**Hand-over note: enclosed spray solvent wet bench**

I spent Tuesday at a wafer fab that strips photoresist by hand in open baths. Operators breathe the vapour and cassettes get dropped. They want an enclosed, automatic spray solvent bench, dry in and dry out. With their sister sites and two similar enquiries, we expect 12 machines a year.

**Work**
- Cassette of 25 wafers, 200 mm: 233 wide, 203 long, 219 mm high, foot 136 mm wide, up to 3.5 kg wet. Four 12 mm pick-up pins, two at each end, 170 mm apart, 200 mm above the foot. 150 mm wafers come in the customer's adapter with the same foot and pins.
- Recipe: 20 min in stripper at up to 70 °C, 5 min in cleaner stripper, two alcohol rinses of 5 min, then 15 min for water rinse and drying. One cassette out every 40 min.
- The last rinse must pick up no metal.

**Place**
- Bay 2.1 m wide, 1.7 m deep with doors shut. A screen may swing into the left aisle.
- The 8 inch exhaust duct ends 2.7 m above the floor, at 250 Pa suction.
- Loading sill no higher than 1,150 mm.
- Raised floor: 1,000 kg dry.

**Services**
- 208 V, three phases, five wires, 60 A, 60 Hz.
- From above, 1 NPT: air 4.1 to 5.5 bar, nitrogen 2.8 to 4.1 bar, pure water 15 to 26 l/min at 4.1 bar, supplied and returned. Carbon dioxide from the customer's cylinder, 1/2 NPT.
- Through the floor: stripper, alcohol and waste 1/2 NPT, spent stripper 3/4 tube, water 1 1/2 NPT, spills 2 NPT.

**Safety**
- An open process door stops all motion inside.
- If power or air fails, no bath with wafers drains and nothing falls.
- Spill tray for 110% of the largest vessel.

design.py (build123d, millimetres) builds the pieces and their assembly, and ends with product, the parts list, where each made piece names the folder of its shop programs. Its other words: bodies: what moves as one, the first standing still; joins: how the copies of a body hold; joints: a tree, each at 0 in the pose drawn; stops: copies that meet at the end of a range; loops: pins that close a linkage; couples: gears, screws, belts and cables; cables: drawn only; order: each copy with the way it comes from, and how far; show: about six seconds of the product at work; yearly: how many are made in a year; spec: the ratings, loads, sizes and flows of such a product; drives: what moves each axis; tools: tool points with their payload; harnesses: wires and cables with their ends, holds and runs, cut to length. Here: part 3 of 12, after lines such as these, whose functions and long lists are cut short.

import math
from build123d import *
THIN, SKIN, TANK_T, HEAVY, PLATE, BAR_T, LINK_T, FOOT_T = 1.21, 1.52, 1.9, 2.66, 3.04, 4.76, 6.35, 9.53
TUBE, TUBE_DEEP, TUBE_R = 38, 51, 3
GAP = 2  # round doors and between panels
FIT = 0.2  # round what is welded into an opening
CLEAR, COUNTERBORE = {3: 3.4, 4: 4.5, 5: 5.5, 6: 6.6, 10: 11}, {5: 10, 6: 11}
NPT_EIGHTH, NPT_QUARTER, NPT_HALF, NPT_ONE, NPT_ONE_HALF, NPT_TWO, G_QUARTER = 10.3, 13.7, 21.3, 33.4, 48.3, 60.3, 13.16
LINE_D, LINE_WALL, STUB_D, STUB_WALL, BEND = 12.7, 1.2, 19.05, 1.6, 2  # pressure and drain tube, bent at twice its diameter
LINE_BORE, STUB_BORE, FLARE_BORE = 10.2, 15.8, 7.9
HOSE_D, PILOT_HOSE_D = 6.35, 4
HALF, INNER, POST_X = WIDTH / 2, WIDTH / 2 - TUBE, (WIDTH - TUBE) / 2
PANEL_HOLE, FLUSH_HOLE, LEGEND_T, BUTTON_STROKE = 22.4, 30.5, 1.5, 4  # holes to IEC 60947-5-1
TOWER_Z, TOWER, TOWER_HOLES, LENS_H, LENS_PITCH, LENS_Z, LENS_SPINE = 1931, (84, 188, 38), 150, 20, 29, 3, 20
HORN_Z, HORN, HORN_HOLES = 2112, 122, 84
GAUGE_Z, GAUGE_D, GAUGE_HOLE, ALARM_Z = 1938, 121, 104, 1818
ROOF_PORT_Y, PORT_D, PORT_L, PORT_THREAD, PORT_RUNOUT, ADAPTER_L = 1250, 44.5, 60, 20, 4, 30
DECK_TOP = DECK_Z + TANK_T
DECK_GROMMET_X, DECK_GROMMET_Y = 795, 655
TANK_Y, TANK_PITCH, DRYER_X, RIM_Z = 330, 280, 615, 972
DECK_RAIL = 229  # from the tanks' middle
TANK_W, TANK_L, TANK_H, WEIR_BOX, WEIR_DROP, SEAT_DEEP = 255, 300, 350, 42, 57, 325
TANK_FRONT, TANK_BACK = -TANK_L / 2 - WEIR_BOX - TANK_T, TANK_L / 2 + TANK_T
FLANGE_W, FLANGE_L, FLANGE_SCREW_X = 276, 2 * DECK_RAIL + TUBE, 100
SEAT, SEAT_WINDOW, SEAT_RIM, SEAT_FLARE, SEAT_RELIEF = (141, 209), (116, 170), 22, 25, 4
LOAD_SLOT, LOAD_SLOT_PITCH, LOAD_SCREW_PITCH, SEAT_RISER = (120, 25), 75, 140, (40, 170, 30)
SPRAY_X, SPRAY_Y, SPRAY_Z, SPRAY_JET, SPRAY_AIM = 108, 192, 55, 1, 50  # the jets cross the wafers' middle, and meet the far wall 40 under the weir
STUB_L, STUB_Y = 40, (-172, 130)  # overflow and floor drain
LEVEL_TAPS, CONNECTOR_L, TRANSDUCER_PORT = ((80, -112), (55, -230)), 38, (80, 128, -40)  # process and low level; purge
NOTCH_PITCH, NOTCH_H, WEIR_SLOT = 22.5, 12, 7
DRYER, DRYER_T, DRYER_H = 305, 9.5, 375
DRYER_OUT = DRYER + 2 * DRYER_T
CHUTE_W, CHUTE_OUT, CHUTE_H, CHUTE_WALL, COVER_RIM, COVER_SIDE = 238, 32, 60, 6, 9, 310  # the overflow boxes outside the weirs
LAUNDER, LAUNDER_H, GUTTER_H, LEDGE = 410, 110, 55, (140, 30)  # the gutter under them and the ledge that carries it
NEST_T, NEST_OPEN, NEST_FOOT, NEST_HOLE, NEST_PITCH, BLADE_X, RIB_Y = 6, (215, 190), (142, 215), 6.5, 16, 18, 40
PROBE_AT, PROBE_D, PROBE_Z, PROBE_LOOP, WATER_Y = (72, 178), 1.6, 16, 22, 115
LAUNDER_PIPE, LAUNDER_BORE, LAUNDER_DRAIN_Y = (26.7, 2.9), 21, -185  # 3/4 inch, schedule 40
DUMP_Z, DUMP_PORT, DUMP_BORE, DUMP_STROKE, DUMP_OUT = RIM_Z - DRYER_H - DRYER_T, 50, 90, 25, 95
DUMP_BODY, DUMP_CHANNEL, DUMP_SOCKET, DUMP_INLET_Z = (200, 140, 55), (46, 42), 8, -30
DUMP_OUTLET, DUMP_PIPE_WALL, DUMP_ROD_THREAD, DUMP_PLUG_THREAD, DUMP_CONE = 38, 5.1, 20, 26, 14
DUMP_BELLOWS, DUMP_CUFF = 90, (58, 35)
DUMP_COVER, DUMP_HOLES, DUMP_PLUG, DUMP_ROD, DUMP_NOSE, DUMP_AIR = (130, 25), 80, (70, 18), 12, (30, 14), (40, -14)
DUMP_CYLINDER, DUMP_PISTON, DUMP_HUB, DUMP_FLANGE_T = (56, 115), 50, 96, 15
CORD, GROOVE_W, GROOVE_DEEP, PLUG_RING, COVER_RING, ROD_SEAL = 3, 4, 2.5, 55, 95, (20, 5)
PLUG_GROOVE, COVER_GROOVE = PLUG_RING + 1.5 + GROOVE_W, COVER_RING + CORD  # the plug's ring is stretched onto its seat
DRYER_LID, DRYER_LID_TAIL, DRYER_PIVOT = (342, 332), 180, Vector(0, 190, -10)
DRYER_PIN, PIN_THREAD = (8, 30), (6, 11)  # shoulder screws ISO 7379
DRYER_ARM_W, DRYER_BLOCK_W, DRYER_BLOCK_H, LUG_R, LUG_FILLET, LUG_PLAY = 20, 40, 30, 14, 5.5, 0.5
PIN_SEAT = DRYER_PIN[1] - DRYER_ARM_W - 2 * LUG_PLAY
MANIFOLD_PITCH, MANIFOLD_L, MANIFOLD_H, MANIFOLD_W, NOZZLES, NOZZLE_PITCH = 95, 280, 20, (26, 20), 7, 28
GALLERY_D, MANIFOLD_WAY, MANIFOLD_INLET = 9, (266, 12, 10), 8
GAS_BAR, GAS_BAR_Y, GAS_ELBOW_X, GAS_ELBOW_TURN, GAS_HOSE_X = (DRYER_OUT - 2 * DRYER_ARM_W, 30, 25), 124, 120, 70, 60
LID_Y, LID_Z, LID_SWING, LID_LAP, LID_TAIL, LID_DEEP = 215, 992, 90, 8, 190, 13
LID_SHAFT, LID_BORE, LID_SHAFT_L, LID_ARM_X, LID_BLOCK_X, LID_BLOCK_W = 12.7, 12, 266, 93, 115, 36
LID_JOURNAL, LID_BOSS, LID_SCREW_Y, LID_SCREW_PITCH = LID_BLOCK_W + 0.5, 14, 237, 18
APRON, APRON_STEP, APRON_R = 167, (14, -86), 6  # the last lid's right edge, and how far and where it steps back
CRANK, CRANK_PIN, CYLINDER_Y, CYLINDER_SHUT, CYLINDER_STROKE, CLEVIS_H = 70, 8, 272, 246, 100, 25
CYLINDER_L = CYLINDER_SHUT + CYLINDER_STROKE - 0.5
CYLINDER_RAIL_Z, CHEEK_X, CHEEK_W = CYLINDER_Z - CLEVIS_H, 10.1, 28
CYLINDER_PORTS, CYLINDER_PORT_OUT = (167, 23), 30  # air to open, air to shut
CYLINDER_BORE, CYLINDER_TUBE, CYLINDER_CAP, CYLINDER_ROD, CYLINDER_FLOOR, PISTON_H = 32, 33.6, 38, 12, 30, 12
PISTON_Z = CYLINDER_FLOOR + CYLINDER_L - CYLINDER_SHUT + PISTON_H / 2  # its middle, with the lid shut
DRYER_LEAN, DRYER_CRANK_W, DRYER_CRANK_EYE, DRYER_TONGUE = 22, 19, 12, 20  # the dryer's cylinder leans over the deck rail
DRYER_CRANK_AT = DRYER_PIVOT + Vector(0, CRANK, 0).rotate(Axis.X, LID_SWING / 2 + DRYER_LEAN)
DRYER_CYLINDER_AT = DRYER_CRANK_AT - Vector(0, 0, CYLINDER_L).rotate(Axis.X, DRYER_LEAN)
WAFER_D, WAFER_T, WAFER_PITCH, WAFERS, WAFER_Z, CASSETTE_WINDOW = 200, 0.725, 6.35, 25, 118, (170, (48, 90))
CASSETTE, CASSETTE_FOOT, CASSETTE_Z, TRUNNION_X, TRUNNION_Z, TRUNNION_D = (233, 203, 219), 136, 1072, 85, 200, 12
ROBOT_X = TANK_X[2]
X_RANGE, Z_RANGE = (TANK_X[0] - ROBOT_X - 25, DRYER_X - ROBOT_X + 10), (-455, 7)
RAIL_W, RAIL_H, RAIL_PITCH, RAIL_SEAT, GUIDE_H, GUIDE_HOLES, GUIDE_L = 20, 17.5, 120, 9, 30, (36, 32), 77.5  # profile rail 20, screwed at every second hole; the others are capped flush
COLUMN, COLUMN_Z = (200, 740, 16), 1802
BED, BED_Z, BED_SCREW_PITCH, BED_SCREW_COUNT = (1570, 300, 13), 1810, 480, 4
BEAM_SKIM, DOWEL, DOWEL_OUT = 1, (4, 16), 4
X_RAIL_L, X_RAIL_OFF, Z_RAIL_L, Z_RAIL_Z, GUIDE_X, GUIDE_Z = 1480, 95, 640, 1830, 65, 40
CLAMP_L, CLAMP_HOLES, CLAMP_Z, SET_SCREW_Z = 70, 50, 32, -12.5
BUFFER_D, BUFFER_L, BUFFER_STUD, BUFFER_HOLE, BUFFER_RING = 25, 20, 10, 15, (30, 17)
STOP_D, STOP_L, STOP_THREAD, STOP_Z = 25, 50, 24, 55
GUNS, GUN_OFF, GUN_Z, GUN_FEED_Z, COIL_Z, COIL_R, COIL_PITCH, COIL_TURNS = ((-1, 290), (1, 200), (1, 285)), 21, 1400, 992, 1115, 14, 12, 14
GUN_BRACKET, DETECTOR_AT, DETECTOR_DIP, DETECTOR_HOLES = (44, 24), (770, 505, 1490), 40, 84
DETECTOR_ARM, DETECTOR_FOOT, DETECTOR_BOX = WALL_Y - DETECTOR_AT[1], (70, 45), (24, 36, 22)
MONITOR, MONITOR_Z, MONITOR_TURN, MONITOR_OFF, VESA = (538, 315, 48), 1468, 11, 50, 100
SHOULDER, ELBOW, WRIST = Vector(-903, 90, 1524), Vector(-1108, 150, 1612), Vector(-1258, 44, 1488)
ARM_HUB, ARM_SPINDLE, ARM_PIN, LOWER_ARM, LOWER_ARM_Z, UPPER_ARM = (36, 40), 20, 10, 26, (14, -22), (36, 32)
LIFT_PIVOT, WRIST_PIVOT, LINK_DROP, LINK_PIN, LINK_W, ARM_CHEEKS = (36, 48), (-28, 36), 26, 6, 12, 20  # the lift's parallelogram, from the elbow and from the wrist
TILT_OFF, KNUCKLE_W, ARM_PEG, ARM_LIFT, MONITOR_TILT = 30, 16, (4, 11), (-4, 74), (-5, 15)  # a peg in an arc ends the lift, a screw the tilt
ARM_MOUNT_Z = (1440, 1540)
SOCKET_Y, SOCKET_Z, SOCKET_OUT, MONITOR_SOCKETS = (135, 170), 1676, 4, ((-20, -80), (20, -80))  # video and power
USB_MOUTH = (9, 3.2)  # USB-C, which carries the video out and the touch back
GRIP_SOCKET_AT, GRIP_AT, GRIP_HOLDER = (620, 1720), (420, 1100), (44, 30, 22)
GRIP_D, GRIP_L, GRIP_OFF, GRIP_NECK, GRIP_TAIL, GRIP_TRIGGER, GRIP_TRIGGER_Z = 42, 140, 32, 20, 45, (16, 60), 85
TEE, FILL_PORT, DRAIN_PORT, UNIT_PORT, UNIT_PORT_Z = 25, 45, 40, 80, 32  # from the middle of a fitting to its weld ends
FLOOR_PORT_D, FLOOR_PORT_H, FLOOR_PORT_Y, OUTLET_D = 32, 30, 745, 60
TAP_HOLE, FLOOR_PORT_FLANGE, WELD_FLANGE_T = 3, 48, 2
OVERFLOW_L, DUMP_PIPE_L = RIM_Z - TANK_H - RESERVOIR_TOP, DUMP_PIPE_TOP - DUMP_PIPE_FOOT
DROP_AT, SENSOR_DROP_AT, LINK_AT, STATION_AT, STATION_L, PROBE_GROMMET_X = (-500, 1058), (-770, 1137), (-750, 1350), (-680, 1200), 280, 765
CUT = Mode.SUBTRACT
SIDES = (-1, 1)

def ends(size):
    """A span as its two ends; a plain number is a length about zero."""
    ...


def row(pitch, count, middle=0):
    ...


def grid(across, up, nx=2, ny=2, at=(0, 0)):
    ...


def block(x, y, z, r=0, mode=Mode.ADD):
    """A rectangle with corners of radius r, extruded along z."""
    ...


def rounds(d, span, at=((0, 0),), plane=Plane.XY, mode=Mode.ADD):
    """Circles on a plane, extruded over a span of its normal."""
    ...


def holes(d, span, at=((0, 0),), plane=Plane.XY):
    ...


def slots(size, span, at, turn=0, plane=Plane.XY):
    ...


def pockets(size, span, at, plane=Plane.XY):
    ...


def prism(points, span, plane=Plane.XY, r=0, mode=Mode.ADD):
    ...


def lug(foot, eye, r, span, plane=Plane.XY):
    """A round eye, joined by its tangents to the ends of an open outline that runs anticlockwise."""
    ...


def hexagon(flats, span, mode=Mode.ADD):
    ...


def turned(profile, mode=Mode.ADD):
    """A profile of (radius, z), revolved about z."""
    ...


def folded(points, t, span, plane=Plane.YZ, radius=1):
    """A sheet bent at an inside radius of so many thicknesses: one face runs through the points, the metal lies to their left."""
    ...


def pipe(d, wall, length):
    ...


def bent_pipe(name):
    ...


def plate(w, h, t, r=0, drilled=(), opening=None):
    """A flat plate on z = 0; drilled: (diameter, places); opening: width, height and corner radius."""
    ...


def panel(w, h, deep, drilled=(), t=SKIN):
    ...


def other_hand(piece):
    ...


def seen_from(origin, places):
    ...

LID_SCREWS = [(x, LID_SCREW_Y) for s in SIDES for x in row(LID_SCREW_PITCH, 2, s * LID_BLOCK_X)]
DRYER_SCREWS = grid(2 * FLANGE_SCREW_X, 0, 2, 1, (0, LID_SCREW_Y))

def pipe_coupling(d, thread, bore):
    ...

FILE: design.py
def make_flush_lens():
    with BuildPart() as part:
        turned([(0, -7), (10.9, -7), (10.9, 2.5), (10, 3), *[(r - u, z) for r in row(-1, 8, 5.5) for u, z in ((0, 2.9), (0.5, 2.7))], (0, 2.5)])  # diffusing rings
    return part.part


def contact_block(barrel, nut_h):
    """The ring nut and terminal block behind a panel device, seated on z = 0."""
    with BuildPart() as part:
        rounds(barrel + 7, (-nut_h, 0))
        block(30, 40, (-50, -nut_h), 2)
        holes(barrel, (-18, 0))
        holes(4, (-50, -44), grid(7, 0, 4, 1))
    return part.part


def make_contact_block():
    return contact_block(22, 8)


def make_flush_contact_block():
    return contact_block(30, 20)


def tower_section(span, grow=0, mode=Mode.ADD):
    w, _, deep = TOWER
    low, high = ends(span)
    with BuildSketch(Plane.XZ.offset(-high)) as section:
        Ellipse(w / 2 + grow, deep + grow)
        Rectangle(w + 10, deep + 10, align=(Align.CENTER, Align.MIN), mode=Mode.INTERSECT)
    extrude(section.sketch, high - low, mode=mode)


def make_tower_body():
    with BuildPart() as part:
        tower_section(TOWER[1])
        for y in row(LENS_PITCH, 4, LENS_Z):
            block(TOWER[0], (y - LENS_H / 2, y + LENS_H / 2), (8, TOWER[2]), mode=CUT)
        block(LENS_SPINE, tuple(row(3 * LENS_PITCH, 2, LENS_Z)), (8, 12), mode=CUT)
        holes(4, (0, 10), grid(0, TOWER_HOLES, 1, 2))
    return part.part


def make_tower_lens():
    """Four tiers on one spine."""
    w, _, deep = TOWER
    high = 3 * LENS_PITCH + LENS_H
    with BuildPart() as part:
        tower_section(high)
        block(w, high, (0, 8), mode=CUT)
        holes(2, high, [(w / 2 * math.cos(math.radians(a)), deep * math.sin(math.radians(a))) for a in row(12, 12, 90)], Plane.XZ)  # flutes
        pockets((w, LENS_PITCH - LENS_H), (0, deep), grid(0, LENS_PITCH, 1, 3))
        block(LENS_SPINE, high, (8, 12))
    return part.part


def make_horn():
    with BuildPart() as part:
        block(HORN, HORN, (0, 24), 5)
        chamfer(part.edges().group_by(Axis.Z)[-1], 4)
        slots((96, 2), (22, 24), grid(0, 6, 1, 9, (0, -25)))  # sound grille
        holes(4, (0, 10), grid(HORN_HOLES, HORN_HOLES))
    return part.part


def make_strobe_lens():
    with BuildPart() as part:
        prism([(-54, 24), (54, 24), (46, 54), (-46, 54)], (-38, -6), Plane.XZ)
        fillet(part.edges().group_by(Axis.Z)[-1], 6)
        slots((76, 1.5), (53.4, 54), grid(0, 5, 1, 4, (0, 22)))  # flutes
    return part.part


def make_exhaust_gauge():
    r, body = GAUGE_D / 2, GAUGE_HOLE / 2
    with BuildPart() as part:
        turned([(0, -60), (body, -60), (body, 0), (r, 0), (r, 10), (r - 4, 15), (50, 15), (50, 2), (0, 2)])
        prism([(-1, -22), (1, -22), (-25, 24), (-26, 23)], (4, 5))  # pointer
        rounds(5, (2, 5), [(0, -22)])
        for x in (-14, 18):  # set-point hands
            prism([(-0.5, -22), (0.5, -22), (x + 0.5, 24), (x - 0.5, 24)], (3.2, 3.8))
        with BuildSketch(Plane.XY.offset(6)) as apron:  # covers the movement
            Circle(50.5)
            with Locations((0, -18)):
                Rectangle(GAUGE_D, r, align=(Align.CENTER, Align.MAX), mode=Mode.INTERSECT)
        extrude(apron.sketch, 4)
        rounds(7, (10, 11.5), [(0, -43)])  # zero screw
        pockets((1, 7), (10.5, 11.5), [(0, -43)])
        rounds(13, (2, 20), grid(42, 0, 2, 1, (0, -28)))  # set-point knobs
        rounds(9, (-72, -60), [(0, 30)])  # hose port
    return part.part


def make_gauge_dial():
    with BuildPart() as part:
        rounds(99.8, (2, 3))
        holes(13.2, (2, 3), grid(42, 0, 2, 1, (0, -28)))
        holes(5.2, (2, 3), [(0, -22)])
        with BuildSketch(Plane.XY.offset(3)), Locations((0, -22)), PolarLocations(50, 21, 55, 73.5):
            Rectangle(7, 0.7)
        extrude(amount=-0.3, mode=CUT)
    return part.part


def make_gauge_glass():
    with BuildPart() as part:
        rounds(100, (12, 14))
        holes(13.2, (12, 14), grid(42, 0, 2, 1, (0, -28)))
    return part.part


def make_gauge_ring():
    with BuildPart() as part:
        rounds(GAUGE_D, (-10, 0))
        holes(GAUGE_HOLE, (-10, 0))
    return part.part


# ---------------------------------------------------------------- monitor on its arm
def flat_length(a, b):
    return math.hypot(b.X - a.X, b.Y - a.Y)


LIFT_SPAN = Vector(flat_length(ELBOW, WRIST), WRIST.Z - ELBOW.Z) + Vector(WRIST_PIVOT) - Vector(LIFT_PIVOT)
LIFT_SLOPE = math.degrees(math.atan2(LIFT_SPAN.Y, LIFT_SPAN.X))
LOWER_ARM_SLOPE = math.degrees(math.atan2(ELBOW.Z - SHOULDER.Z + LOWER_ARM_Z[1] - LOWER_ARM_Z[0], flat_length(SHOULDER, ELBOW)))
TILT_SCREW, HEAD_CHEEKS = (ARM_PEG[1] - TILT_OFF, MONITOR_Z - WRIST.Z), KNUCKLE_W + 12
ALONG_LOWER_ARM = Pos(0, 0, LOWER_ARM_Z[0]) * Rot(0, -LOWER_ARM_SLOPE, 0)


def make_arm_mount():
    x, y, (d, h) = -HALF - SHOULDER.X, TUBE_DEEP / 2 - SHOULDER.Y, ARM_HUB
    low, high = (z - SHOULDER.Z for z in ARM_MOUNT_Z)
    with BuildPart() as part:
        block((x - 5, x), (y - 15, 20), (low - 12, high + 12))
        block((0, x), 24, (-30, -4))
        turned([(0, -32), (d / 2 - 3, -32), (d / 2, 0), (ARM_SPINDLE / 2, 0), (ARM_SPINDLE / 2, h + 0.1), (d / 2 - 2, h + 0.1), (d / 2 - 2, h + 5), (d / 2 - 3, h + 6), (0, h + 6)])
        holes(CLEAR[6], (x - 5, x), [(y, low), (y, high)], Plane.YZ)
    return part.part


def make_lower_arm():
    """The slot in its side takes a cable tie."""
    length, rise, (d, h) = flat_length(SHOULDER, ELBOW), ELBOW.Z - SHOULDER.Z, ARM_HUB
    with BuildPart() as part:
        with BuildSketch(Plane(ALONG_LOWER_ARM * Plane.YZ.location)):
            RectangleRounded(LOWER_ARM, LOWER_ARM, 5)
        extrude(amount=length / math.cos(math.radians(LOWER_ARM_SLOPE)))
        slots((30, 6), LOWER_ARM, [(52, 0)], plane=Plane(ALONG_LOWER_ARM * Plane.XZ.location))
        rounds(d, (0, h))
        rounds(d, (rise - h, rise), [(length, 0)])
        rounds(ARM_SPINDLE, (rise, rise + h), [(length, 0)])
        holes(ARM_SPINDLE + 0.05, (0, h))
    return part.part


def arm_cheeks(pivot):
    """Two cheeks on a hub, with the pin of the upper arm over that of its link."""
    (x, z), foot = pivot, math.copysign(8, pivot[0])
    with BuildSketch(Plane.XZ) as outline:
        with Locations((x, z - LINK_DROP / 2)):
            SlotCenterToCenter(LINK_DROP, 2 * ARM_PIN, 90)
        with Locations(((x + foot) / 2, z - LINK_DROP / 2 - 4)):
            Rectangle(abs(x - foot), LINK_DROP + 4)
    extrude(outline.sketch, ARM_CHEEKS / 2, both=True)
    block(tuple(row(2 * ARM_PIN + 2, 2, x)), LINK_W + 0.2, (0, z + ARM_PIN), mode=CUT)
    rounds(ARM_PIN, UPPER_ARM[0] + 1, [pivot], Plane.XZ)
    rounds(LINK_PIN, ARM_CHEEKS, [(x, z - LINK_DROP)], Plane.XZ)


def peg_way(at, angles, width, plane):
    """The arc that a stop peg runs in."""
    with BuildSketch(plane) as way:
        with Locations(at):
            SlotArc(Edge.make_circle(ARM_PEG[1], Plane.XY, *angles), ARM_PEG[0] + 0.05)
    extrude(way.sketch, width / 2, both=True, mode=CUT)

def make_arm_elbow():
    x, z = LIFT_PIVOT
    with BuildPart() as part:
        with BuildSketch(Plane.XZ):
            Polygon((0, 0), (22, 0), (20, z + 2), (0, z + 2), align=None)
        revolve()
        fillet(part.edges().group_by(Axis.Z)[-1], 5)
        arm_cheeks(LIFT_PIVOT)
        rounds(ARM_PEG[0], ARM_CHEEKS + 8, [(x, z - ARM_PEG[1])], Plane.XZ)
        holes(ARM_SPINDLE + 0.05, (0, ARM_HUB[1] + 1))
    return part.part


def make_upper_arm():
    """A channel over the link and the gas spring, along x from its pivot; the spring's screw is reached through the slot in its back."""
    length, (w, h) = LIFT_SPAN.length, UPPER_ARM
    with BuildPart() as part:
        with BuildSketch(Plane.XZ):
            with Locations((length / 2, 0)):
                SlotCenterToCenter(length, h)
        extrude(amount=w / 2, both=True)
        fillet(part.edges().filter_by(Axis.Y, reverse=True), 2.5)
        block((-h, length + h), ARM_CHEEKS + 0.2, (-h, ARM_PIN + 1), mode=CUT)
        for end in ((-h, 0), (length, length + h)):
            block(end, ARM_CHEEKS + 0.2, (0, h), mode=CUT)
        slots((40, 10), (0, h), [(32, 0)])
        holes(ARM_PIN + 0.05, w, grid(length, 0, 2, 1, (length / 2, 0)), Plane.XZ)
        peg_way((0, 0), [-90 - LIFT_SLOPE - a for a in ARM_LIFT[::-1]], ARM_CHEEKS + 9, Plane.XZ)
    return part.part


def make_arm_link():
    eyes = grid(LIFT_SPAN.length, 0, 2, 1, (LIFT_SPAN.length / 2, 0))
    with BuildPart() as part:
        block((0, LIFT_SPAN.length), LINK_W, 8)
        rounds(LINK_PIN + 7, LINK_W, eyes, Plane.XZ)
        holes(LINK_PIN + 0.05, LINK_W, eyes, Plane.XZ)
    return part.part


def make_arm_wrist():
    with BuildPart() as part:
        rounds(30, (0, WRIST_PIVOT[1]))
        fillet(part.edges().group_by(Axis.Z)[-1], 4)
        arm_cheeks(WRIST_PIVOT)
        rounds(ARM_SPINDLE - 4, (-ARM_HUB[1] - 4, 0))
        rounds(ARM_SPINDLE + 2, (-ARM_HUB[1] - 4, -ARM_HUB[1] - 0.1))
    return part.part


def make_arm_knuckle():
    """Pans on the wrist's spindle; the head tilts on its pin."""
    z = MONITOR_Z - WRIST.Z
    with BuildPart() as part:
        rounds(30, (-ARM_HUB[1], 0))
        lug([(-10, z - 14), (-10, z + 14)], (-TILT_OFF, z), ARM_PIN, KNUCKLE_W, Plane.YZ)
        rounds(ARM_PIN, KNUCKLE_W + 13, [(-TILT_OFF, z)], Plane.YZ)
        holes(ARM_PEG[0], KNUCKLE_W, [TILT_SCREW], Plane.YZ)
        holes(ARM_SPINDLE - 3.95, (-ARM_HUB[1], 0))
    return part.part


def make_arm_head():
    """The VESA 100 plate, on two cheeks."""
    z, back = MONITOR_Z - WRIST.Z, 3 - MONITOR_OFF
    with BuildPart() as part:
        with BuildSketch(Plane.XZ.offset(-back)):
            with Locations((0, z)):
                RectangleRounded(VESA + 16, VESA + 16, 8)
        extrude(amount=3)
        for s in SIDES:
            lug([(back, z + 24), (back, z - 24)], (-TILT_OFF, z), 16, (s * (KNUCKLE_W / 2 + 0.1), s * HEAD_CHEEKS / 2), Plane.YZ)
        holes(ARM_PIN + 0.05, KNUCKLE_W + 13, [(-TILT_OFF, z)], Plane.YZ)
        peg_way((-TILT_OFF, z), MONITOR_TILT, KNUCKLE_W + 13, Plane.YZ)
        holes(CLEAR[4], (-back, MONITOR_OFF), grid(VESA, VESA, at=(0, z)), Plane.XZ)
    return part.part


def make_monitor():
    """Its back, with VESA 100 holes, lies on z = 0."""
    w, h, deep = MONITOR
    with BuildPart() as part:
        with BuildSketch():
            RectangleRounded(w - 220, h - 120, 20)
        with BuildSketch(Plane.XY.offset(deep - 12)):
            RectangleRounded(w - 20, h - 20, 20)
        loft()
        block(w, h, (deep - 12, deep), 3)
        block(w - 10, (16 - h / 2, h / 2 - 5), (deep - 1.5, deep), mode=CUT)
        holes(4, (0, 10), grid(VESA, VESA))
        slots(USB_MOUTH, (0, 10), MONITOR_SOCKETS[:1])
        holes(6, (0, 10), MONITOR_SOCKETS[1:])
    return part.part


def socket_body():
    turned([(0, -20), (11, -20), (11, 0), (14, 0), (14, SOCKET_OUT - 1), (13, SOCKET_OUT), (0, SOCKET_OUT)])
    return (SOCKET_OUT - 10, SOCKET_OUT), (-20, -10)


def make_video_socket():
    with BuildPart() as part:
        for mouth in socket_body():
            slots(USB_MOUTH, mouth, [(0, 0)])
    return part.part


def make_power_socket():
    with BuildPart() as part:
        for mouth in socket_body():
            holes(12.2, mouth)  # M12, A-coded
            rounds(8, mouth)
    return part.part


# ---------------------------------------------------------------- enabling grip
def make_grip_holder():
    """The grip's neck slides into its fork."""
    w, high, out = GRIP_HOLDER
    with BuildPart() as part:
        folded([(-out, -TANK_T), (GRIP_OFF, -TANK_T), (GRIP_OFF, high)], TANK_T, w, Plane.XZ)
        slots((2 * out + GRIP_NECK + 0.5, GRIP_NECK + 0.5), (-TANK_T, 0), [(-out, 0)])
    return part.part


def make_enabling_grip():
    """With the key at maintenance, the robot creeps only while the trigger is held half way; let go or squeezed, it stops."""
    r, neck, (w, h) = GRIP_D / 2, GRIP_NECK / 2, GRIP_TRIGGER
    with BuildPart() as part:
        turned([(0, -GRIP_TAIL), (5, -GRIP_TAIL), (neck, -10), (neck + 5, -8), (neck + 5, -2.5), (neck, -2.5), (neck, 0), (r - 2, 0), (r, 8),
                (r, GRIP_L - 8), (r - 8, GRIP_L), (0, GRIP_L)])
        block((-r - 7, 0), w, tuple(row(h, 2, GRIP_TRIGGER_Z)), 2)
    return part.part


# ---------------------------------------------------------------- solvent tanks, from the middle of the rim
def notches(count, top):
    """The saw-tooth edge of a weir, from left to right."""
    return [(x + u, top - v) for x in row(NOTCH_PITCH, count) for u, v in ((-9, 0), (-2.5, NOTCH_H), (2.5, NOTCH_H), (9, 0))]


def deck_screws():
    return grid(2 * FLANGE_SCREW_X, 0, 2, 1, (0, -DECK_RAIL)) + LID_SCREWS


def make_tank_wrap():
    """Floor and back of a tank."""
    with BuildPart() as part:
        folded([(TANK_FRONT + TANK_T, -TANK_H), (TANK_BACK, -TANK_H), (TANK_BACK, 0)], TANK_T, TANK_W)
        holes(STUB_BORE, (-TANK_H, TANK_T - TANK_H), [(0, y) for y in STUB_Y])
        for d, at in ((LINE_D + FIT, grid(2 * SPRAY_X, 0, 2, 1, (0, SPRAY_Z - TANK_H))), (TAP_HOLE, LEVEL_TAPS)):
            holes(d, (-TANK_BACK, TANK_T - TANK_BACK), at, Plane.XZ)
    return part.part


def make_tank_front():
    return plate(TANK_W, TANK_H, TANK_T)


def make_tank_side():
    return plate(TANK_BACK - TANK_FRONT, TANK_H, TANK_T)


def make_tank_weir():
    w, top = TANK_W / 2, TANK_H - TANK_T - WEIR_DROP
    with BuildPart() as part:
        prism([(w, top), (w, 0), (-w, 0), (-w, top), *notches(10, top)], (0, TANK_T))
    return part.part


def make_tank_flange():
    with BuildPart() as part:
        block(FLANGE_W, FLANGE_L, (0, PLATE), 6)
        block(TANK_W + 2 * TANK_T + FIT, (TANK_FRONT - FIT / 2, TANK_BACK + FIT / 2), (0, PLATE), mode=CUT)
        holes(CLEAR[6], (0, PLATE), deck_screws())
    return part.part


def make_spray_bar():
    """From the weir, which closes its end, to the tee behind the tank; a jet on each side of every wafer, aimed through the cassette's window."""
    with BuildPart() as part:
        add(bent_pipe("Spray bar"))
        holes(SPRAY_JET, (0, LINE_D), grid(0, WAFER_PITCH, 1, WAFERS + 1, (0, TANK_L / 2)), Plane.XY.rotated((0, -SPRAY_AIM, 0)))
    return part.part


def make_left_spray_bar():
    return other_hand(make_spray_bar())


def make_tank_stub():
    return pipe(STUB_D, STUB_WALL, STUB_L)


def flared(width, rim):
    return [(width / 2 + rim.X, rim.Y), (width / 2, 0), (-width / 2, 0), (-width / 2 - rim.X, rim.Y)]


def make_cassette_seat():
    """Its flared rims centre the cassette and its window lets the sound through; the two long rims reach to the weir and the back."""
    up = Vector(0, 1).rotate(Axis.Z, -SEAT_FLARE)
    foot = Vector(SEAT[0] / 2, 0) + up * SEAT_RELIEF
    relief = [(p.X, p.Y) for p in (foot, foot + up.rotate(Axis.Z, -90) * SEAT_RIM)]
    with BuildPart() as part:
        folded(flared(SEAT[0], up * SEAT_RIM), TANK_T, TANK_L, Plane.XZ)
        for s in SIDES:
            prism(relief + [(-x, z) for x, z in relief[::-1]], (s * (SEAT[1] / 2 - SEAT_RELIEF), s * TANK_L / 2), Plane.XZ, mode=CUT)
        folded(flared(SEAT[1], up * SEAT_RIM), TANK_T, SEAT[0] - 2 * SEAT_RELIEF)
        block(*SEAT_WINDOW, (-TANK_T, 0), 8, CUT)
    return part.part


def make_load_seat():
    """On a shut lid, it centres the cassette where the robot's hooks take it up or set it down."""
    rim = Vector(0, SEAT_RIM).rotate(Axis.Z, -SEAT_FLARE)
    with BuildPart() as part:
        folded(flared(SEAT[0], rim), TANK_T, SEAT[1] - 2 * SEAT_RELIEF, Plane.XZ)
        folded(flared(SEAT[1], rim), TANK_T, SEAT[0] - 2 * SEAT_RELIEF)
        slots(LOAD_SLOT, (-TANK_T, 0), grid(LOAD_SLOT_PITCH, 0, 2, 1), 90)
        holes(CLEAR[6], (-TANK_T, 0), grid(0, LOAD_SCREW_PITCH, 1, 2))  # for screws, or plug welds
    return part.part


def make_seat_riser():
    """Carries the unloading seat over the gas bar of the dryer's lid."""
    return plate(*SEAT_RISER, drilled=[(6, grid(0, LOAD_SCREW_PITCH, 1, 2))])


def make_transducer():
    x, y, z = TRANSDUCER_PORT
    with BuildPart() as part:
        block(230, 220, (-70, 0), 8)
        rounds(16, (-y, -110), grid(2 * x, 0, 2, 1, (0, z)), Plane.XZ)  # cable and nitrogen purge
    return part.part


# ---------------------------------------------------------------- dryer, welded from PVDF sheet
def dryer_wall(length, count):
    end, low = count * NOTCH_PITCH / 2, -WEIR_DROP - WEIR_SLOT
    with BuildPart() as part:
        block(length, (-DRYER_H, 0), (0, DRYER_T))
        prism([(end, -WEIR_DROP), (-end, -WEIR_DROP), *notches(count, low)], (0, DRYER_T), r=1.8, mode=CUT)
    return part.part


def make_dryer_side():
    return dryer_wall(DRYER_OUT, 10)


def make_dryer_end():
    return dryer_wall(DRYER, 8)


def make_dryer_floor():
    return plate(DRYER_OUT, DRYER_OUT, DRYER_T, drilled=[(DUMP_PORT, [(0, 0)]), (LINE_BORE, grid(0, 2 * WATER_Y, 1, 2))])  # dump; slow drain and water inlet


LAUNDER_OPENING = (DRYER_OUT + FIT, DRYER_OUT + FIT, 0)
LAUNDER_CORNERS = (3.5, grid(*LAUNDER_OPENING[:2]))  # reliefs, which the weld fills


def make_launder_cover():
    """Roofs the four chutes, and reaches back to the deck rail, where the dryer is screwed down."""
    out, back = DRYER_OUT + 2 * CHUTE_OUT, FLANGE_L / 2
    with BuildPart() as part:
        with BuildSketch() as outline:
            Rectangle(DRYER_OUT + 2 * COVER_RIM, DRYER_OUT + 2 * COVER_RIM)
            Rectangle(out, COVER_SIDE)
            with Locations((0, (back - out / 2) / 2)):
                Rectangle(CHUTE_W, back + out / 2)
            with Locations((0, back)):
                Rectangle(CYLINDER_CAP, 2 * DRYER_CRANK_EYE, mode=CUT)  # clears the lid's crank
            fillet(outline.vertices(), 4)
            Rectangle(*LAUNDER_OPENING[:2], mode=CUT)
        extrude(amount=DRYER_T)
        for d, at in ((CLEAR[6], DRYER_SCREWS), (NPT_EIGHTH, [PROBE_AT]), LAUNDER_CORNERS):
            holes(d, (0, DRYER_T), at)
    return part.part


def make_weir_chute():
    """Welded over a weir, it leads the overflow down to the gutter."""
    with BuildPart() as part:
        block(CHUTE_W, CHUTE_H, (-CHUTE_OUT, 0))
        block(CHUTE_W - 2 * CHUTE_WALL, CHUTE_H, (CHUTE_WALL - CHUTE_OUT, 0), mode=CUT)
    return part.part


def make_launder_wall():
    return plate(LAUNDER - DRYER_T, GUTTER_H, DRYER_T)


def make_dryer_ledge():
    """Hangs from the front deck rail; the gutter's floor rests on it."""
    w, out = LEDGE
    with BuildPart() as part:
        folded([(0, LAUNDER_H + DRYER_T - 2 * TUBE_R), (0, -HEAVY), (out, -HEAVY)], HEAVY, w)
    return part.part


def make_launder_floor():
    return plate(LAUNDER, LAUNDER, DRYER_T, 0, [(LAUNDER_BORE, [(DUMP_OUT, LAUNDER_DRAIN_Y)]), LAUNDER_CORNERS], LAUNDER_OPENING)


def make_launder_pipe():
    return bent_pipe("Launder pipe")


PROBE_END = (PROBE_GROMMET_X - DRYER_X - PROBE_AT[0], DECK_GROMMET_Y - TANK_Y - PROBE_AT[1], -45)


def make_dryer_probe():
    """A soft thermocouple, led from under the deck to its holder, through the rear weir and along the wall."""
    slot = RIM_Z - WEIR_DROP - WEIR_SLOT / 2 - DECK_TOP - DRYER_T
    inside = DRYER / 2 - 12 - PROBE_AT[1]
    with BuildPart() as part:
        with BuildLine():
            FilletPolyline(PROBE_END, (*PROBE_END[:2], PROBE_LOOP), (0, 0, PROBE_LOOP), (0, 0, slot), (0, inside, slot),
                           (-50, inside - 4, slot - 16), (-180, inside - 4, slot - 22), radius=5)
        with BuildSketch(Plane(PROBE_END)):
            Circle(PROBE_D / 2)
        sweep()
    return part.part


def make_probe_holder():
    with BuildPart() as part:
        rounds(NPT_EIGHTH, (-7, 0))
        hexagon(13, (0, PROBE_Z))
        holes(PROBE_D, (-7, PROBE_Z))
    return part.part


def make_nest_plate():
    def solid(x, y):
        return all(abs(x) > w / 2 + 7 or abs(y) > h / 2 + 7 for w, h in (NEST_OPEN, NEST_FOOT))
    with BuildPart() as part:
        block(DRYER - 4, DRYER - 4, (0, NEST_T), 6)
        for size in (NEST_OPEN, NEST_FOOT):
            block(*size, (0, NEST_T), 3.2, CUT)
        holes(NEST_HOLE, (0, NEST_T), [p for p in grid(NEST_PITCH, NEST_PITCH, 18, 18) if solid(*p)])
    return part.part


NEST_SEAT = DRYER_H - SEAT_DEEP  # heights over the dryer's floor
NEST_Z = NEST_SEAT + 8
BLADE_UP = 21  # over the seat
WAFER_LIFT = BLADE_UP - WAFER_Z + math.sqrt((WAFER_D / 2) ** 2 - (BLADE_X - NEST_T / 2) ** 2)


def make_nest_rib():
    """Stepped for the feet of both cassette sizes."""
    half = [(DRYER / 2 - 2, 0), (DRYER / 2 - 2, NEST_Z), (CASSETTE_FOOT / 2 + 8, NEST_Z), (CASSETTE_FOOT / 2 + 2, NEST_SEAT), (54, NEST_SEAT), (50, NEST_SEAT - 6)]
    with BuildPart() as part:
        prism(half + [(-x, z) for x, z in half[::-1]], NEST_T)
        for x in (-BLADE_X, BLADE_X):
            block(tuple(row(NEST_T + FIT, 2, x)), (NEST_SEAT / 2, NEST_Z), NEST_T, mode=CUT)
        slots((50, 18), NEST_T, grid(190, 0, 2, 1, (0, 20)))
    return part.part


def make_nest_blade():
    """Its inner edge lifts the wafers out of the cassette's vees, and draws off their last drop."""
    y, top = NEST_OPEN[1] / 2, NEST_SEAT + BLADE_UP
    with BuildPart() as part:
        prism([(-y, 8), (y, 8), (y, top - 6), (y - 6, top), (6 - y, top), (-y, top - 6)], NEST_T)
        for u in (-RIB_Y, RIB_Y):
            block(tuple(row(NEST_T + FIT, 2, u)), (0, NEST_SEAT / 2), NEST_T, mode=CUT)
    return part.part


GAS_WAYS = grid(MANIFOLD_PITCH, 0, 3, 1, (0, GAS_BAR_Y))
GAS_BAR_TOP = DRYER_T + GAS_BAR[2]
MANIFOLD_SECTION = [(s * w / 2, z) for s in SIDES for w, z in list(zip(MANIFOLD_W, (0, -MANIFOLD_H)))[::-s]]


def make_dryer_lid():
    with BuildPart() as part:
        with BuildSketch() as outline:
            Rectangle(*DRYER_LID)
            Rectangle(GAS_BAR[0] - 2 * GAP, DRYER_LID_TAIL, align=(Align.CENTER, Align.MIN))
            fillet(outline.vertices(), LUG_FILLET)
        extrude(amount=DRYER_T)
        holes(MANIFOLD_INLET, (0, DRYER_T), GAS_WAYS)
    return part.part


def make_gas_bar():
    """Stiffens the lid from lug to lug, and shares the gas among the three manifolds; the lugs close its gallery."""
    length, w, h = GAS_BAR
    with BuildPart() as part:
        block(length, w, (0, h))
        holes(GALLERY_D, length, [(0, h / 2)], Plane.YZ)
        holes(MANIFOLD_INLET, (0, h / 2), seen_from((0, GAS_BAR_Y), GAS_WAYS))
        holes(NPT_QUARTER, (h / 2, h), grid(2 * GAS_ELBOW_X, 0, 2, 1))
    return part.part


def make_dryer_manifold():
    """Welded all round under the lid, which roofs its channel; it carries hot nitrogen and alcohol vapour to a row of nozzles."""
    with BuildPart() as part:
        prism(MANIFOLD_SECTION, MANIFOLD_L, Plane.XZ)
        slots(MANIFOLD_WAY[:2], (-MANIFOLD_WAY[2], 0), [(0, 0)], 90)
        holes(NPT_EIGHTH, (-MANIFOLD_H, 0), grid(0, NOZZLE_PITCH, 1, NOZZLES))
    return part.part


def make_nozzle():
    with BuildPart() as part:
        rounds(NPT_EIGHTH, (-7, 0))
        hexagon(15, (0, 12))
        rounds(10, (12, 20))
        block(12, 1.5, (17.5, 20), mode=CUT)
        holes(1.5, (-7, 20))
    return part.part


# ---------------------------------------------------------------- dump valve, from the underside of the dryer's floor
DUMP_SCREWS, DUMP_SHOULDER = grid(DUMP_HOLES, DUMP_HOLES), DUMP_COVER[1] + DUMP_BODY[2] - DUMP_PLUG[1]


def ring_groove(d):
    """A face groove in z = 0 for an O-ring, from the outside inward."""
    r = d / 2
    return [(r + GROOVE_W / 2, 0), (r + GROOVE_W / 2, -GROOVE_DEEP), (r - GROOVE_W / 2, -GROOVE_DEEP), (r - GROOVE_W / 2, 0)]


def o_ring(bore, cord=CORD):
    with BuildPart() as part:
        Torus((bore + cord) / 2, cord / 2)
    return part.part


def make_plug_ring():
    return o_ring(PLUG_RING)


def make_cover_ring():
    return o_ring(COVER_RING)


def make_dump_body():
    """The dryer's floor closes its channel, which takes dump, slow drain and overflow to the outlet."""
    length, w, h = DUMP_BODY
    with BuildPart() as part:
        block((-w / 2, length - w / 2), w, (-h, 0), 10)
        holes(DUMP_BORE, (-h, 0))
        slots((DUMP_OUT + DUMP_CHANNEL[0], DUMP_CHANNEL[0]), (-DUMP_CHANNEL[1], 0), [(DUMP_OUT / 2, 0)])
        holes(DUMP_OUTLET, (-h, 0), [(DUMP_OUT, 0)])
        holes(NPT_ONE_HALF + FIT, (-h, DUMP_SOCKET - h), [(DUMP_OUT, 0)])
        holes(6, (-h, 18 - h), DUMP_SCREWS)
        holes(LINE_BORE, (0, w / 2), [(0, -FILL_PORT)], Plane.XZ)
        holes(LAUNDER_BORE, (0, w / 2), [(DUMP_OUT, DUMP_INLET_Z)], Plane.XZ)
    return part.part


def make_dump_cover():
    (d, t), (nose, deep), (seal, high) = DUMP_COVER, DUMP_NOSE, ROD_SEAL
    bore = [(6.25, 0), (6.25, deep + high - t), (seal / 2, deep + high - t), (seal / 2, deep - t), (nose / 2, deep - t), (nose / 2, -t)]
    with BuildPart() as part:
        turned([(DUMP_HUB / 2, -t), (DUMP_HUB / 2, -DUMP_FLANGE_T), (d / 2, -DUMP_FLANGE_T), (d / 2, 0), *ring_groove(COVER_GROOVE), *bore])
        holes(CLEAR[6], (-DUMP_FLANGE_T, 0), DUMP_SCREWS)
    return part.part


def make_dump_plug():
    """Shut, its face stops on the dryer's floor and its nose centres it in the port."""
    d, t = DUMP_PLUG
    with BuildPart() as part:
        turned([(0, -t), (d / 2, -t), (d / 2, 0), *ring_groove(PLUG_GROOVE), (DUMP_PORT / 2 - 1, 0), (DUMP_PORT / 2 - 1 - DUMP_CONE, DUMP_CONE), (0, DUMP_CONE)])
        holes(10, (-t, DUMP_PLUG_THREAD - t))
    return part.part


def make_rod_seal():
    d, high = ROD_SEAL
    with BuildPart() as part:
        turned([(DUMP_ROD / 2, 0), (d / 2, 0), (d / 2 + 0.3, high), (d / 2 - 1, high), (8, 2), (DUMP_ROD / 2 + 1, high), (DUMP_ROD / 2 - 0.3, high)])
    return part.part


def make_dump_cylinder():
    """Its spring holds the plug shut, and air over the piston opens it: the bath stays when the air is vented. The nose thread rises from z = 0."""
    (nose, deep), (d, length), bore = DUMP_NOSE, DUMP_CYLINDER, DUMP_PISTON / 2
    with BuildPart() as part:
        turned([(0, -length), (d / 2 - 4, -length), (d / 2, 4 - length), (d / 2, 0), (nose / 2, 0), (nose / 2, deep - 3), (13.5, deep - 3), (13.5, deep),
                (DUMP_ROD / 2 + 0.05, deep), (DUMP_ROD / 2 + 0.05, -29), (bore, -29), (bore, -42 - DUMP_STROKE), (0, -42 - DUMP_STROKE)])
        rounds(12, (-DUMP_AIR[0], -bore), [(0, DUMP_AIR[1])], Plane.XZ)  # push-in fitting
        hexagon(13, (-length - 5, -length))  # breather of the spring's room
    return part.part


def make_dump_rod():
    tip = DUMP_SHOULDER + DUMP_ROD_THREAD
    with BuildPart() as part:
        turned([(0, -42), (DUMP_PISTON / 2 - 0.05, -42), (DUMP_PISTON / 2 - 0.05, -30), (DUMP_ROD / 2, -30), (DUMP_ROD / 2, DUMP_SHOULDER), (5, DUMP_SHOULDER), (5, tip), (0, tip)])
    return part.part


def make_dump_pipe():
    return pipe(NPT_ONE_HALF, DUMP_PIPE_WALL, DUMP_PIPE_L)  # 1 1/2 inch, schedule 80


def make_dump_bellows():
    """From the pipe's end. It takes up the error between the deck and the tub; with its band loose, the dryer lifts out."""
    r, bore, (d, cuff) = NPT_ONE_HALF / 2, NPT_ONE_HALF / 2 - DUMP_PIPE_WALL, DUMP_CUFF
    folds = [(out, z + u) for z in row(12, 4, 35) for out, u in ((-3, -5), (5, -2), (5, 2), (-3, 5))]
    with BuildPart() as part:
        turned([(bore, 0), (r, 0), (r, -cuff), (d / 2, -cuff), (d / 2, 6), *[(r + out, z) for out, z in folds], (r, 62), (r, DUMP_BELLOWS), (bore, DUMP_BELLOWS)])
        turned([(d / 2, -24), (d / 2 + 1, -24), (d / 2 + 1, -12), (d / 2, -12)])
    return part.part


def make_water_outlet():
    return pipe_coupling(OUTLET_D, NPT_ONE_HALF, 40)  # 1 1/2 NPT at both ends


WATER_PORTS = ((20, LINE_D), (50, LINE_D), (76, HOSE_D), (98, HOSE_D))  # supply, return, two guns


def make_water_manifold():
    """The supply loop runs through it, so that no water stands."""
    with BuildPart() as part:
        block((6, 110), 28, 28, 2)
        rounds(LINE_D + 4, (0, 6), plane=Plane.YZ)
        for x, d in WATER_PORTS:
            rounds(d + 10, (-ADAPTER_L - 6, -14), [(x, 0)], Plane.XZ)
            holes(FLARE_BORE * d / LINE_D, (-ADAPTER_L - 6, 0), [(x, 0)], Plane.XZ)
        holes(LINE_BORE + 2, (0, 104), plane=Plane.YZ)
    return part.part


# ---------------------------------------------------------------- lids and their cylinders
LID_RISE = LID_Z - RIM_Z
TANK_LID, TANK_LID_Y = (TANK_W + 2 * TANK_T + 2 * LID_LAP, LID_TAIL - TANK_FRONT + LID_LAP), (LID_TAIL + TANK_FRONT - LID_LAP) / 2


def make_tank_lid():
    return panel(*TANK_LID, LID_DEEP)


def make_apron_lid():
    """The last tank's lid runs out flat toward the dryer, and keeps the cassette's drip off the chute."""
    (x, y), (back, step) = (v / 2 for v in TANK_LID), APRON_STEP
    end, relief, step = x - 2 * SKIN - 0.3, y - 2 * SKIN - 0.3, step - TANK_LID_Y
    with BuildPart() as part:
        folded([(y, -LID_DEEP), (y, 0), (-y, 0), (-y, -LID_DEEP)], SKIN, 2 * end)
        folded([(0, 0), (-x, 0), (-x, -LID_DEEP)], SKIN, 2 * relief, Plane.XZ)
        prism([(0, -relief), (APRON - back, -relief), (APRON - back, step), (APRON, step), (APRON, relief), (0, relief)], (-SKIN, 0), r=APRON_R)
    return part.part


def make_lid_arm():
    low, tip = SKIN - LID_RISE, -LID_Y - 60
    with BuildPart() as part:
        prism([(tip, low), (-30, low), (0, -12), (0, 12), (tip, low + 8)], LINK_T)
        rounds(24, LINK_T)
        holes(LID_SHAFT + FIT, LINK_T)
    return part.part


def make_dryer_lid_arm():
    """A lug that is welded on the lid, and hangs over its rear edge to the pin; drawn about the pin."""
    front, edge = GAS_BAR_Y - GAS_BAR[1] / 2 - DRYER_PIVOT.Y, DRYER_LID[1] / 2 + LUG_FILLET - DRYER_PIVOT.Y
    low, high = DRYER_T - DRYER_PIVOT.Z, GAS_BAR_TOP - DRYER_PIVOT.Z
    with BuildPart() as part:
        with BuildSketch(Plane.XY.offset(-DRYER_ARM_W / 2)) as outline:
            Polygon((front, high), (front, low), (edge, low), (edge, -LUG_R), (LUG_R, -LUG_R), (LUG_R, high), align=None)
            fillet(outline.vertices().group_by(Axis.X)[-1], LUG_R)
            fillet(outline.vertices().sort_by_distance((edge, low))[0], LUG_FILLET)
            Circle((DRYER_PIN[0] + FIT) / 2, mode=CUT)
        extrude(amount=DRYER_ARM_W)
    return part.part


def make_dryer_lid_block():
    """A lug that is welded on the dryer's rear wall, flush with the rim. Either side seats a pin's shoulder, and its middle takes the thread."""
    wall, top, face = DRYER_OUT / 2 - DRYER_PIVOT.Y, -DRYER_PIVOT.Z, DRYER_BLOCK_W / 2
    with BuildPart() as part:
        block((wall, top), (top - DRYER_BLOCK_H, top), DRYER_BLOCK_W)
        fillet(part.edges().filter_by(Axis.Z).group_by(Axis.X)[-1], 6)
        holes(PIN_THREAD[0], DRYER_BLOCK_W)
        for s in SIDES:
            holes(DRYER_PIN[0], (s * (face - PIN_SEAT), s * face))
    return part.part


def make_hinge_pin():
    (d, length), (screw, threaded) = DRYER_PIN, PIN_THREAD
    r = d / 2 - 0.015
    with BuildPart() as part:
        turned([(0, 5.5), (6, 5.5), (6.5, 5), (6.5, 0), (r, 0), (r, -length), (screw / 2, -length), (screw / 2, -length - threaded), (0, -length - threaded)])
        hexagon(4, (2.2, 5.5), CUT)
    return part.part


def make_dryer_crank():
    """Welded on the lid against the gas bar; its tongue goes into the cylinder's clevis. Drawn about its eye."""
    bar = GAS_BAR_Y + GAS_BAR[1] / 2
    foot = seen_from((DRYER_CRANK_AT.Y, DRYER_CRANK_AT.Z), [(bar, GAS_BAR_TOP), (bar, DRYER_T), (DRYER_LID_TAIL, DRYER_T)])
    with BuildPart() as part:
        lug(foot, (0, 0), DRYER_CRANK_EYE, DRYER_CRANK_W)
        for s in SIDES:
            block(2 * DRYER_TONGUE, 2 * CRANK, (s * LINK_T / 2, s * DRYER_CRANK_W), mode=CUT)
        holes(CRANK_PIN + FIT, LINK_T)
    return part.part


def make_lid_shaft():
    r, end, shoulder = (LID_BORE - 0.1) / 2, LID_SHAFT_L / 2, LID_SHAFT_L / 2 - LID_JOURNAL
    half = [(LID_SHAFT / 2, shoulder), (r, shoulder), (r, end - 0.8), (r - 0.8, end), (0, end)]
    with BuildPart() as part:
        turned(half + [(x, -z) for x, z in half[::-1]])
    return part.part


def make_lid_crank():
    with BuildPart() as part:
        prism([(0, -12), (CRANK, -9), (CRANK, 9), (0, 12)], LINK_T)
        rounds(24, LINK_T)
        rounds(18, LINK_T, [(CRANK, 0)])
        holes(LID_SHAFT + FIT, LINK_T)
        holes(CRANK_PIN + FIT, LINK_T, [(CRANK, 0)])
    return part.part


LID_FOOT_Z = DECK_TOP + 22


def make_lid_block():
    """A plain bearing for the lid's shaft, which lies along x; its foot also holds the tank's flange."""
    low, foot, back = DECK_TOP + PLATE - LID_Z, LID_FOOT_Z - LID_Z, FLANGE_L / 2 - LID_Y
    with BuildPart() as part:
        prism([(-24, low), (back, low), (back, foot), (LID_BOSS, foot), (LID_BOSS, 8), (8, LID_BOSS), (-8, LID_BOSS), (-LID_BOSS, 8)], LID_BLOCK_W, Plane.YZ)
        holes(LID_BORE, LID_BLOCK_W, plane=Plane.YZ)
        holes(CLEAR[6], (low, foot), grid(LID_SCREW_PITCH, 0, 2, 1, (0, LID_SCREW_Y - LID_Y)))
    return part.part


def make_cylinder_bracket():
    with BuildPart() as part:
        folded([(-CHEEK_X, 12), (-CHEEK_X, -CLEVIS_H), (CHEEK_X, -CLEVIS_H), (CHEEK_X, 12)], TANK_T, CHEEK_W, Plane.XZ)
        holes(CRANK_PIN + FIT, 2 * CHEEK_X, plane=Plane.YZ)
    return part.part

def make_dryer_bracket():
    """It stands on the cylinder rail, and its cheeks reach back to the dryer's cylinder."""
    eye, y, knee = (DRYER_CYLINDER_AT.Y - CYLINDER_Y, DRYER_CYLINDER_AT.Z + RIM_Z - CYLINDER_RAIL_Z), CHEEK_W / 2, 8
    with BuildPart() as part:
        folded([(-CHEEK_X, knee), (-CHEEK_X, 0), (CHEEK_X, 0), (CHEEK_X, knee)], TANK_T, CHEEK_W, Plane.XZ)
        for s in SIDES:
            lug([(-y, 2 * knee), (-y, knee), (y, knee)], eye, 12, (s * (CHEEK_X - TANK_T), s * CHEEK_X), Plane.YZ)
        holes(CRANK_PIN + FIT, 2 * CHEEK_X, [eye], Plane.YZ)
    return part.part


def make_cylinder_barrel():
    """One size for all five lids, chosen for the dryer's; the pivot eye lies at the origin."""
    cap, skin, bore, rod = CYLINDER_CAP / 2, CYLINDER_TUBE / 2, CYLINDER_BORE / 2, CYLINDER_ROD / 2 + 0.05
    with BuildPart() as part:
        turned([(0, 15), (cap - 4, 15), (cap, 19), (cap, 32), (skin, 32), (skin, 159), (cap, 159), (cap, 176), (13, 176), (13, 198), (rod, 198), (rod, 142),
                (bore, 142), (bore, CYLINDER_FLOOR), (0, CYLINDER_FLOOR)])
        prism([(-10, -10), (10, -10), (10, 22), (-10, 22)], 16, Plane.YZ, 6)
        holes(CRANK_PIN + 0.1, 16, plane=Plane.YZ)
        rounds(12, (-CYLINDER_PORT_OUT, -bore), [(0, z) for z in CYLINDER_PORTS], Plane.XZ)  # push-in fittings
    return part.part


def make_cylinder_rod():
    with BuildPart() as part:
        rounds(CYLINDER_BORE - 0.1, tuple(row(PISTON_H, 2, PISTON_Z)))
        rounds(CYLINDER_ROD, (PISTON_Z, CYLINDER_L - 40))
        hexagon(17, (CYLINDER_L - 47, CYLINDER_L - 42))  # locks the clevis, which is set so that the lid shuts before the stroke ends
        block(20, 20, (CYLINDER_L - 42, CYLINDER_L + 10), 2)
        block(LINK_T + 0.65, 20, (CYLINDER_L - 27, CYLINDER_L + 10), mode=CUT)
        holes(CRANK_PIN + 0.1, 20, [(0, CYLINDER_L)], Plane.YZ)
    return part.part


def make_clevis_pin():
    with BuildPart() as part:
        turned([(0, 13), (6, 13), (6, 10.1), (4, 10.1), (4, -10.2), (3, -10.2), (3, -10.95), (4, -10.95), (4, -12.5), (3.4, -13), (0, -13)])
    return part.part


def make_e_clip():
    with BuildPart() as part:
        rounds(12, (0, 0.7))
        holes(6, (0, 0.7))
        block((0, 7), 5.3, (0, 0.7), mode=CUT)
    return part.part


# ---------------------------------------------------------------- spray guns and flame detectors
def make_gun_bracket():
    with BuildPart() as part:
        folded([(-16, -TANK_T), (GUN_OFF, -TANK_T), (GUN_OFF, GUN_BRACKET[1])], TANK_T, GUN_BRACKET[0], Plane.XZ)
        holes(PANEL_HOLE, (-TANK_T, 0))
    return part.part


def make_spray_gun():
    with BuildPart() as part:
        turned([(0, -88), (9, -88), (9, -70), (7, -68), (10, -60), (10, 0), (0, 0)])
        prism([(-14, 0), (14, 0), (14, 34), (-40, 62), (-46, 52), (-14, 24)], 22, Plane.YZ, 3)
    return part.part


def make_gun_hose():
    """A recoil hose, from its fitting at z = 0 up to the gun."""
    start, end = COIL_Z - GUN_FEED_Z - 32, GUN_Z - 88 - GUN_FEED_Z - 32
    high = COIL_PITCH * COIL_TURNS
    with BuildPart() as part:
        with BuildLine():
            coil = Helix(COIL_PITCH, high, COIL_R, (0, 0, start))
        with BuildSketch(Plane(coil @ 0, z_dir=coil % 0)):
            Circle(3)
        sweep(is_frenet=True)
        for at, to, way in ((start, 0, -1), (start + high, end, 1)):
            with BuildLine():
                Spline((0, 0, to), (COIL_R, 0, at + 5 * way), tangents=((0, 0, -way), (0, 0, -way)))
            with BuildSketch(Plane.XY.offset(to)):
                Circle(3)
            sweep()
            rounds(8, (at - 5, at + 5), [(COIL_R, 0)])
    return part.part


def make_gun_fitting():
    with BuildPart() as part:
        rounds(22, (-16, 0))
        hexagon(27, (0, 8))
        turned([(0, 8), (11, 8), (11, 29), (8, 32), (0, 32)])
    return part.part


def make_flame_detector():
    with BuildPart() as part:
        block(DETECTOR_HOLES + 16, 40, (0, 4), 6)
        block(66, 90, (0, 38), 8)
        rounds(36, (38, 42))
        block(*DETECTOR_BOX[:2], (-DETECTOR_BOX[2], 0), 3)  # takes the cables, behind the bracket
        holes(CLEAR[4], (0, 4), grid(DETECTOR_HOLES, 0, 2, 1))
    return part.part


def make_detector_bracket():
    """Holds a detector ahead of the open lids, looking down along the row: all five mouths lie within 37 degrees of its axis."""
    (w, foot), (length, wide, _) = DETECTOR_FOOT, DETECTOR_BOX
    with BuildPart() as part:
        folded([(-DETECTOR_HOLES / 2 - 8, -PLATE), (DETECTOR_ARM, -PLATE), (DETECTOR_ARM, foot)], PLATE, w, Plane.XZ)
        block(length + GAP, wide + GAP, (-PLATE, 0), 3, CUT)
        holes(4, (-PLATE, 0), grid(DETECTOR_HOLES, 0, 2, 1))
    return part.part


# ---------------------------------------------------------------- robot; plates have their front face on z = 0
def rail_holes(length):
    return row(RAIL_PITCH, int((length - 14) // RAIL_PITCH) + 1)


X_STOPS = [(ROBOT_X + end + s * (COLUMN[0] / 2 + BUFFER_L + STOP_D / 2), STOP_Z) for s, end in zip(SIDES, X_RANGE)]
X_GUIDES, Z_GUIDES = grid(2 * GUIDE_X, 2 * X_RAIL_OFF, at=(0, BED_Z - COLUMN_Z)), grid(2 * GUIDE_X, 2 * GUIDE_Z)
X_GUIDE_SCREWS = [p for at in X_GUIDES for p in grid(*GUIDE_HOLES, at=at)]
Z_GUIDE_SCREWS = [p for at in Z_GUIDES for p in grid(*GUIDE_HOLES[::-1], at=at)]
# One rail of each pair is pushed against two dowels; its carriages then set the other parallel.
X_DOWELS = grid(7 * RAIL_PITCH, 0, 2, 1, (0, -X_RAIL_OFF - (RAIL_W + DOWEL[0]) / 2))
Z_DOWELS = grid(0, 4 * RAIL_PITCH, 1, 2, (GUIDE_X + (RAIL_W + DOWEL[0]) / 2, Z_RAIL_Z - COLUMN_Z))
CLAMP_SCREWS = grid(CLAMP_HOLES, 0, 2, 1, (0, BED_Z + CLAMP_Z - COLUMN_Z))
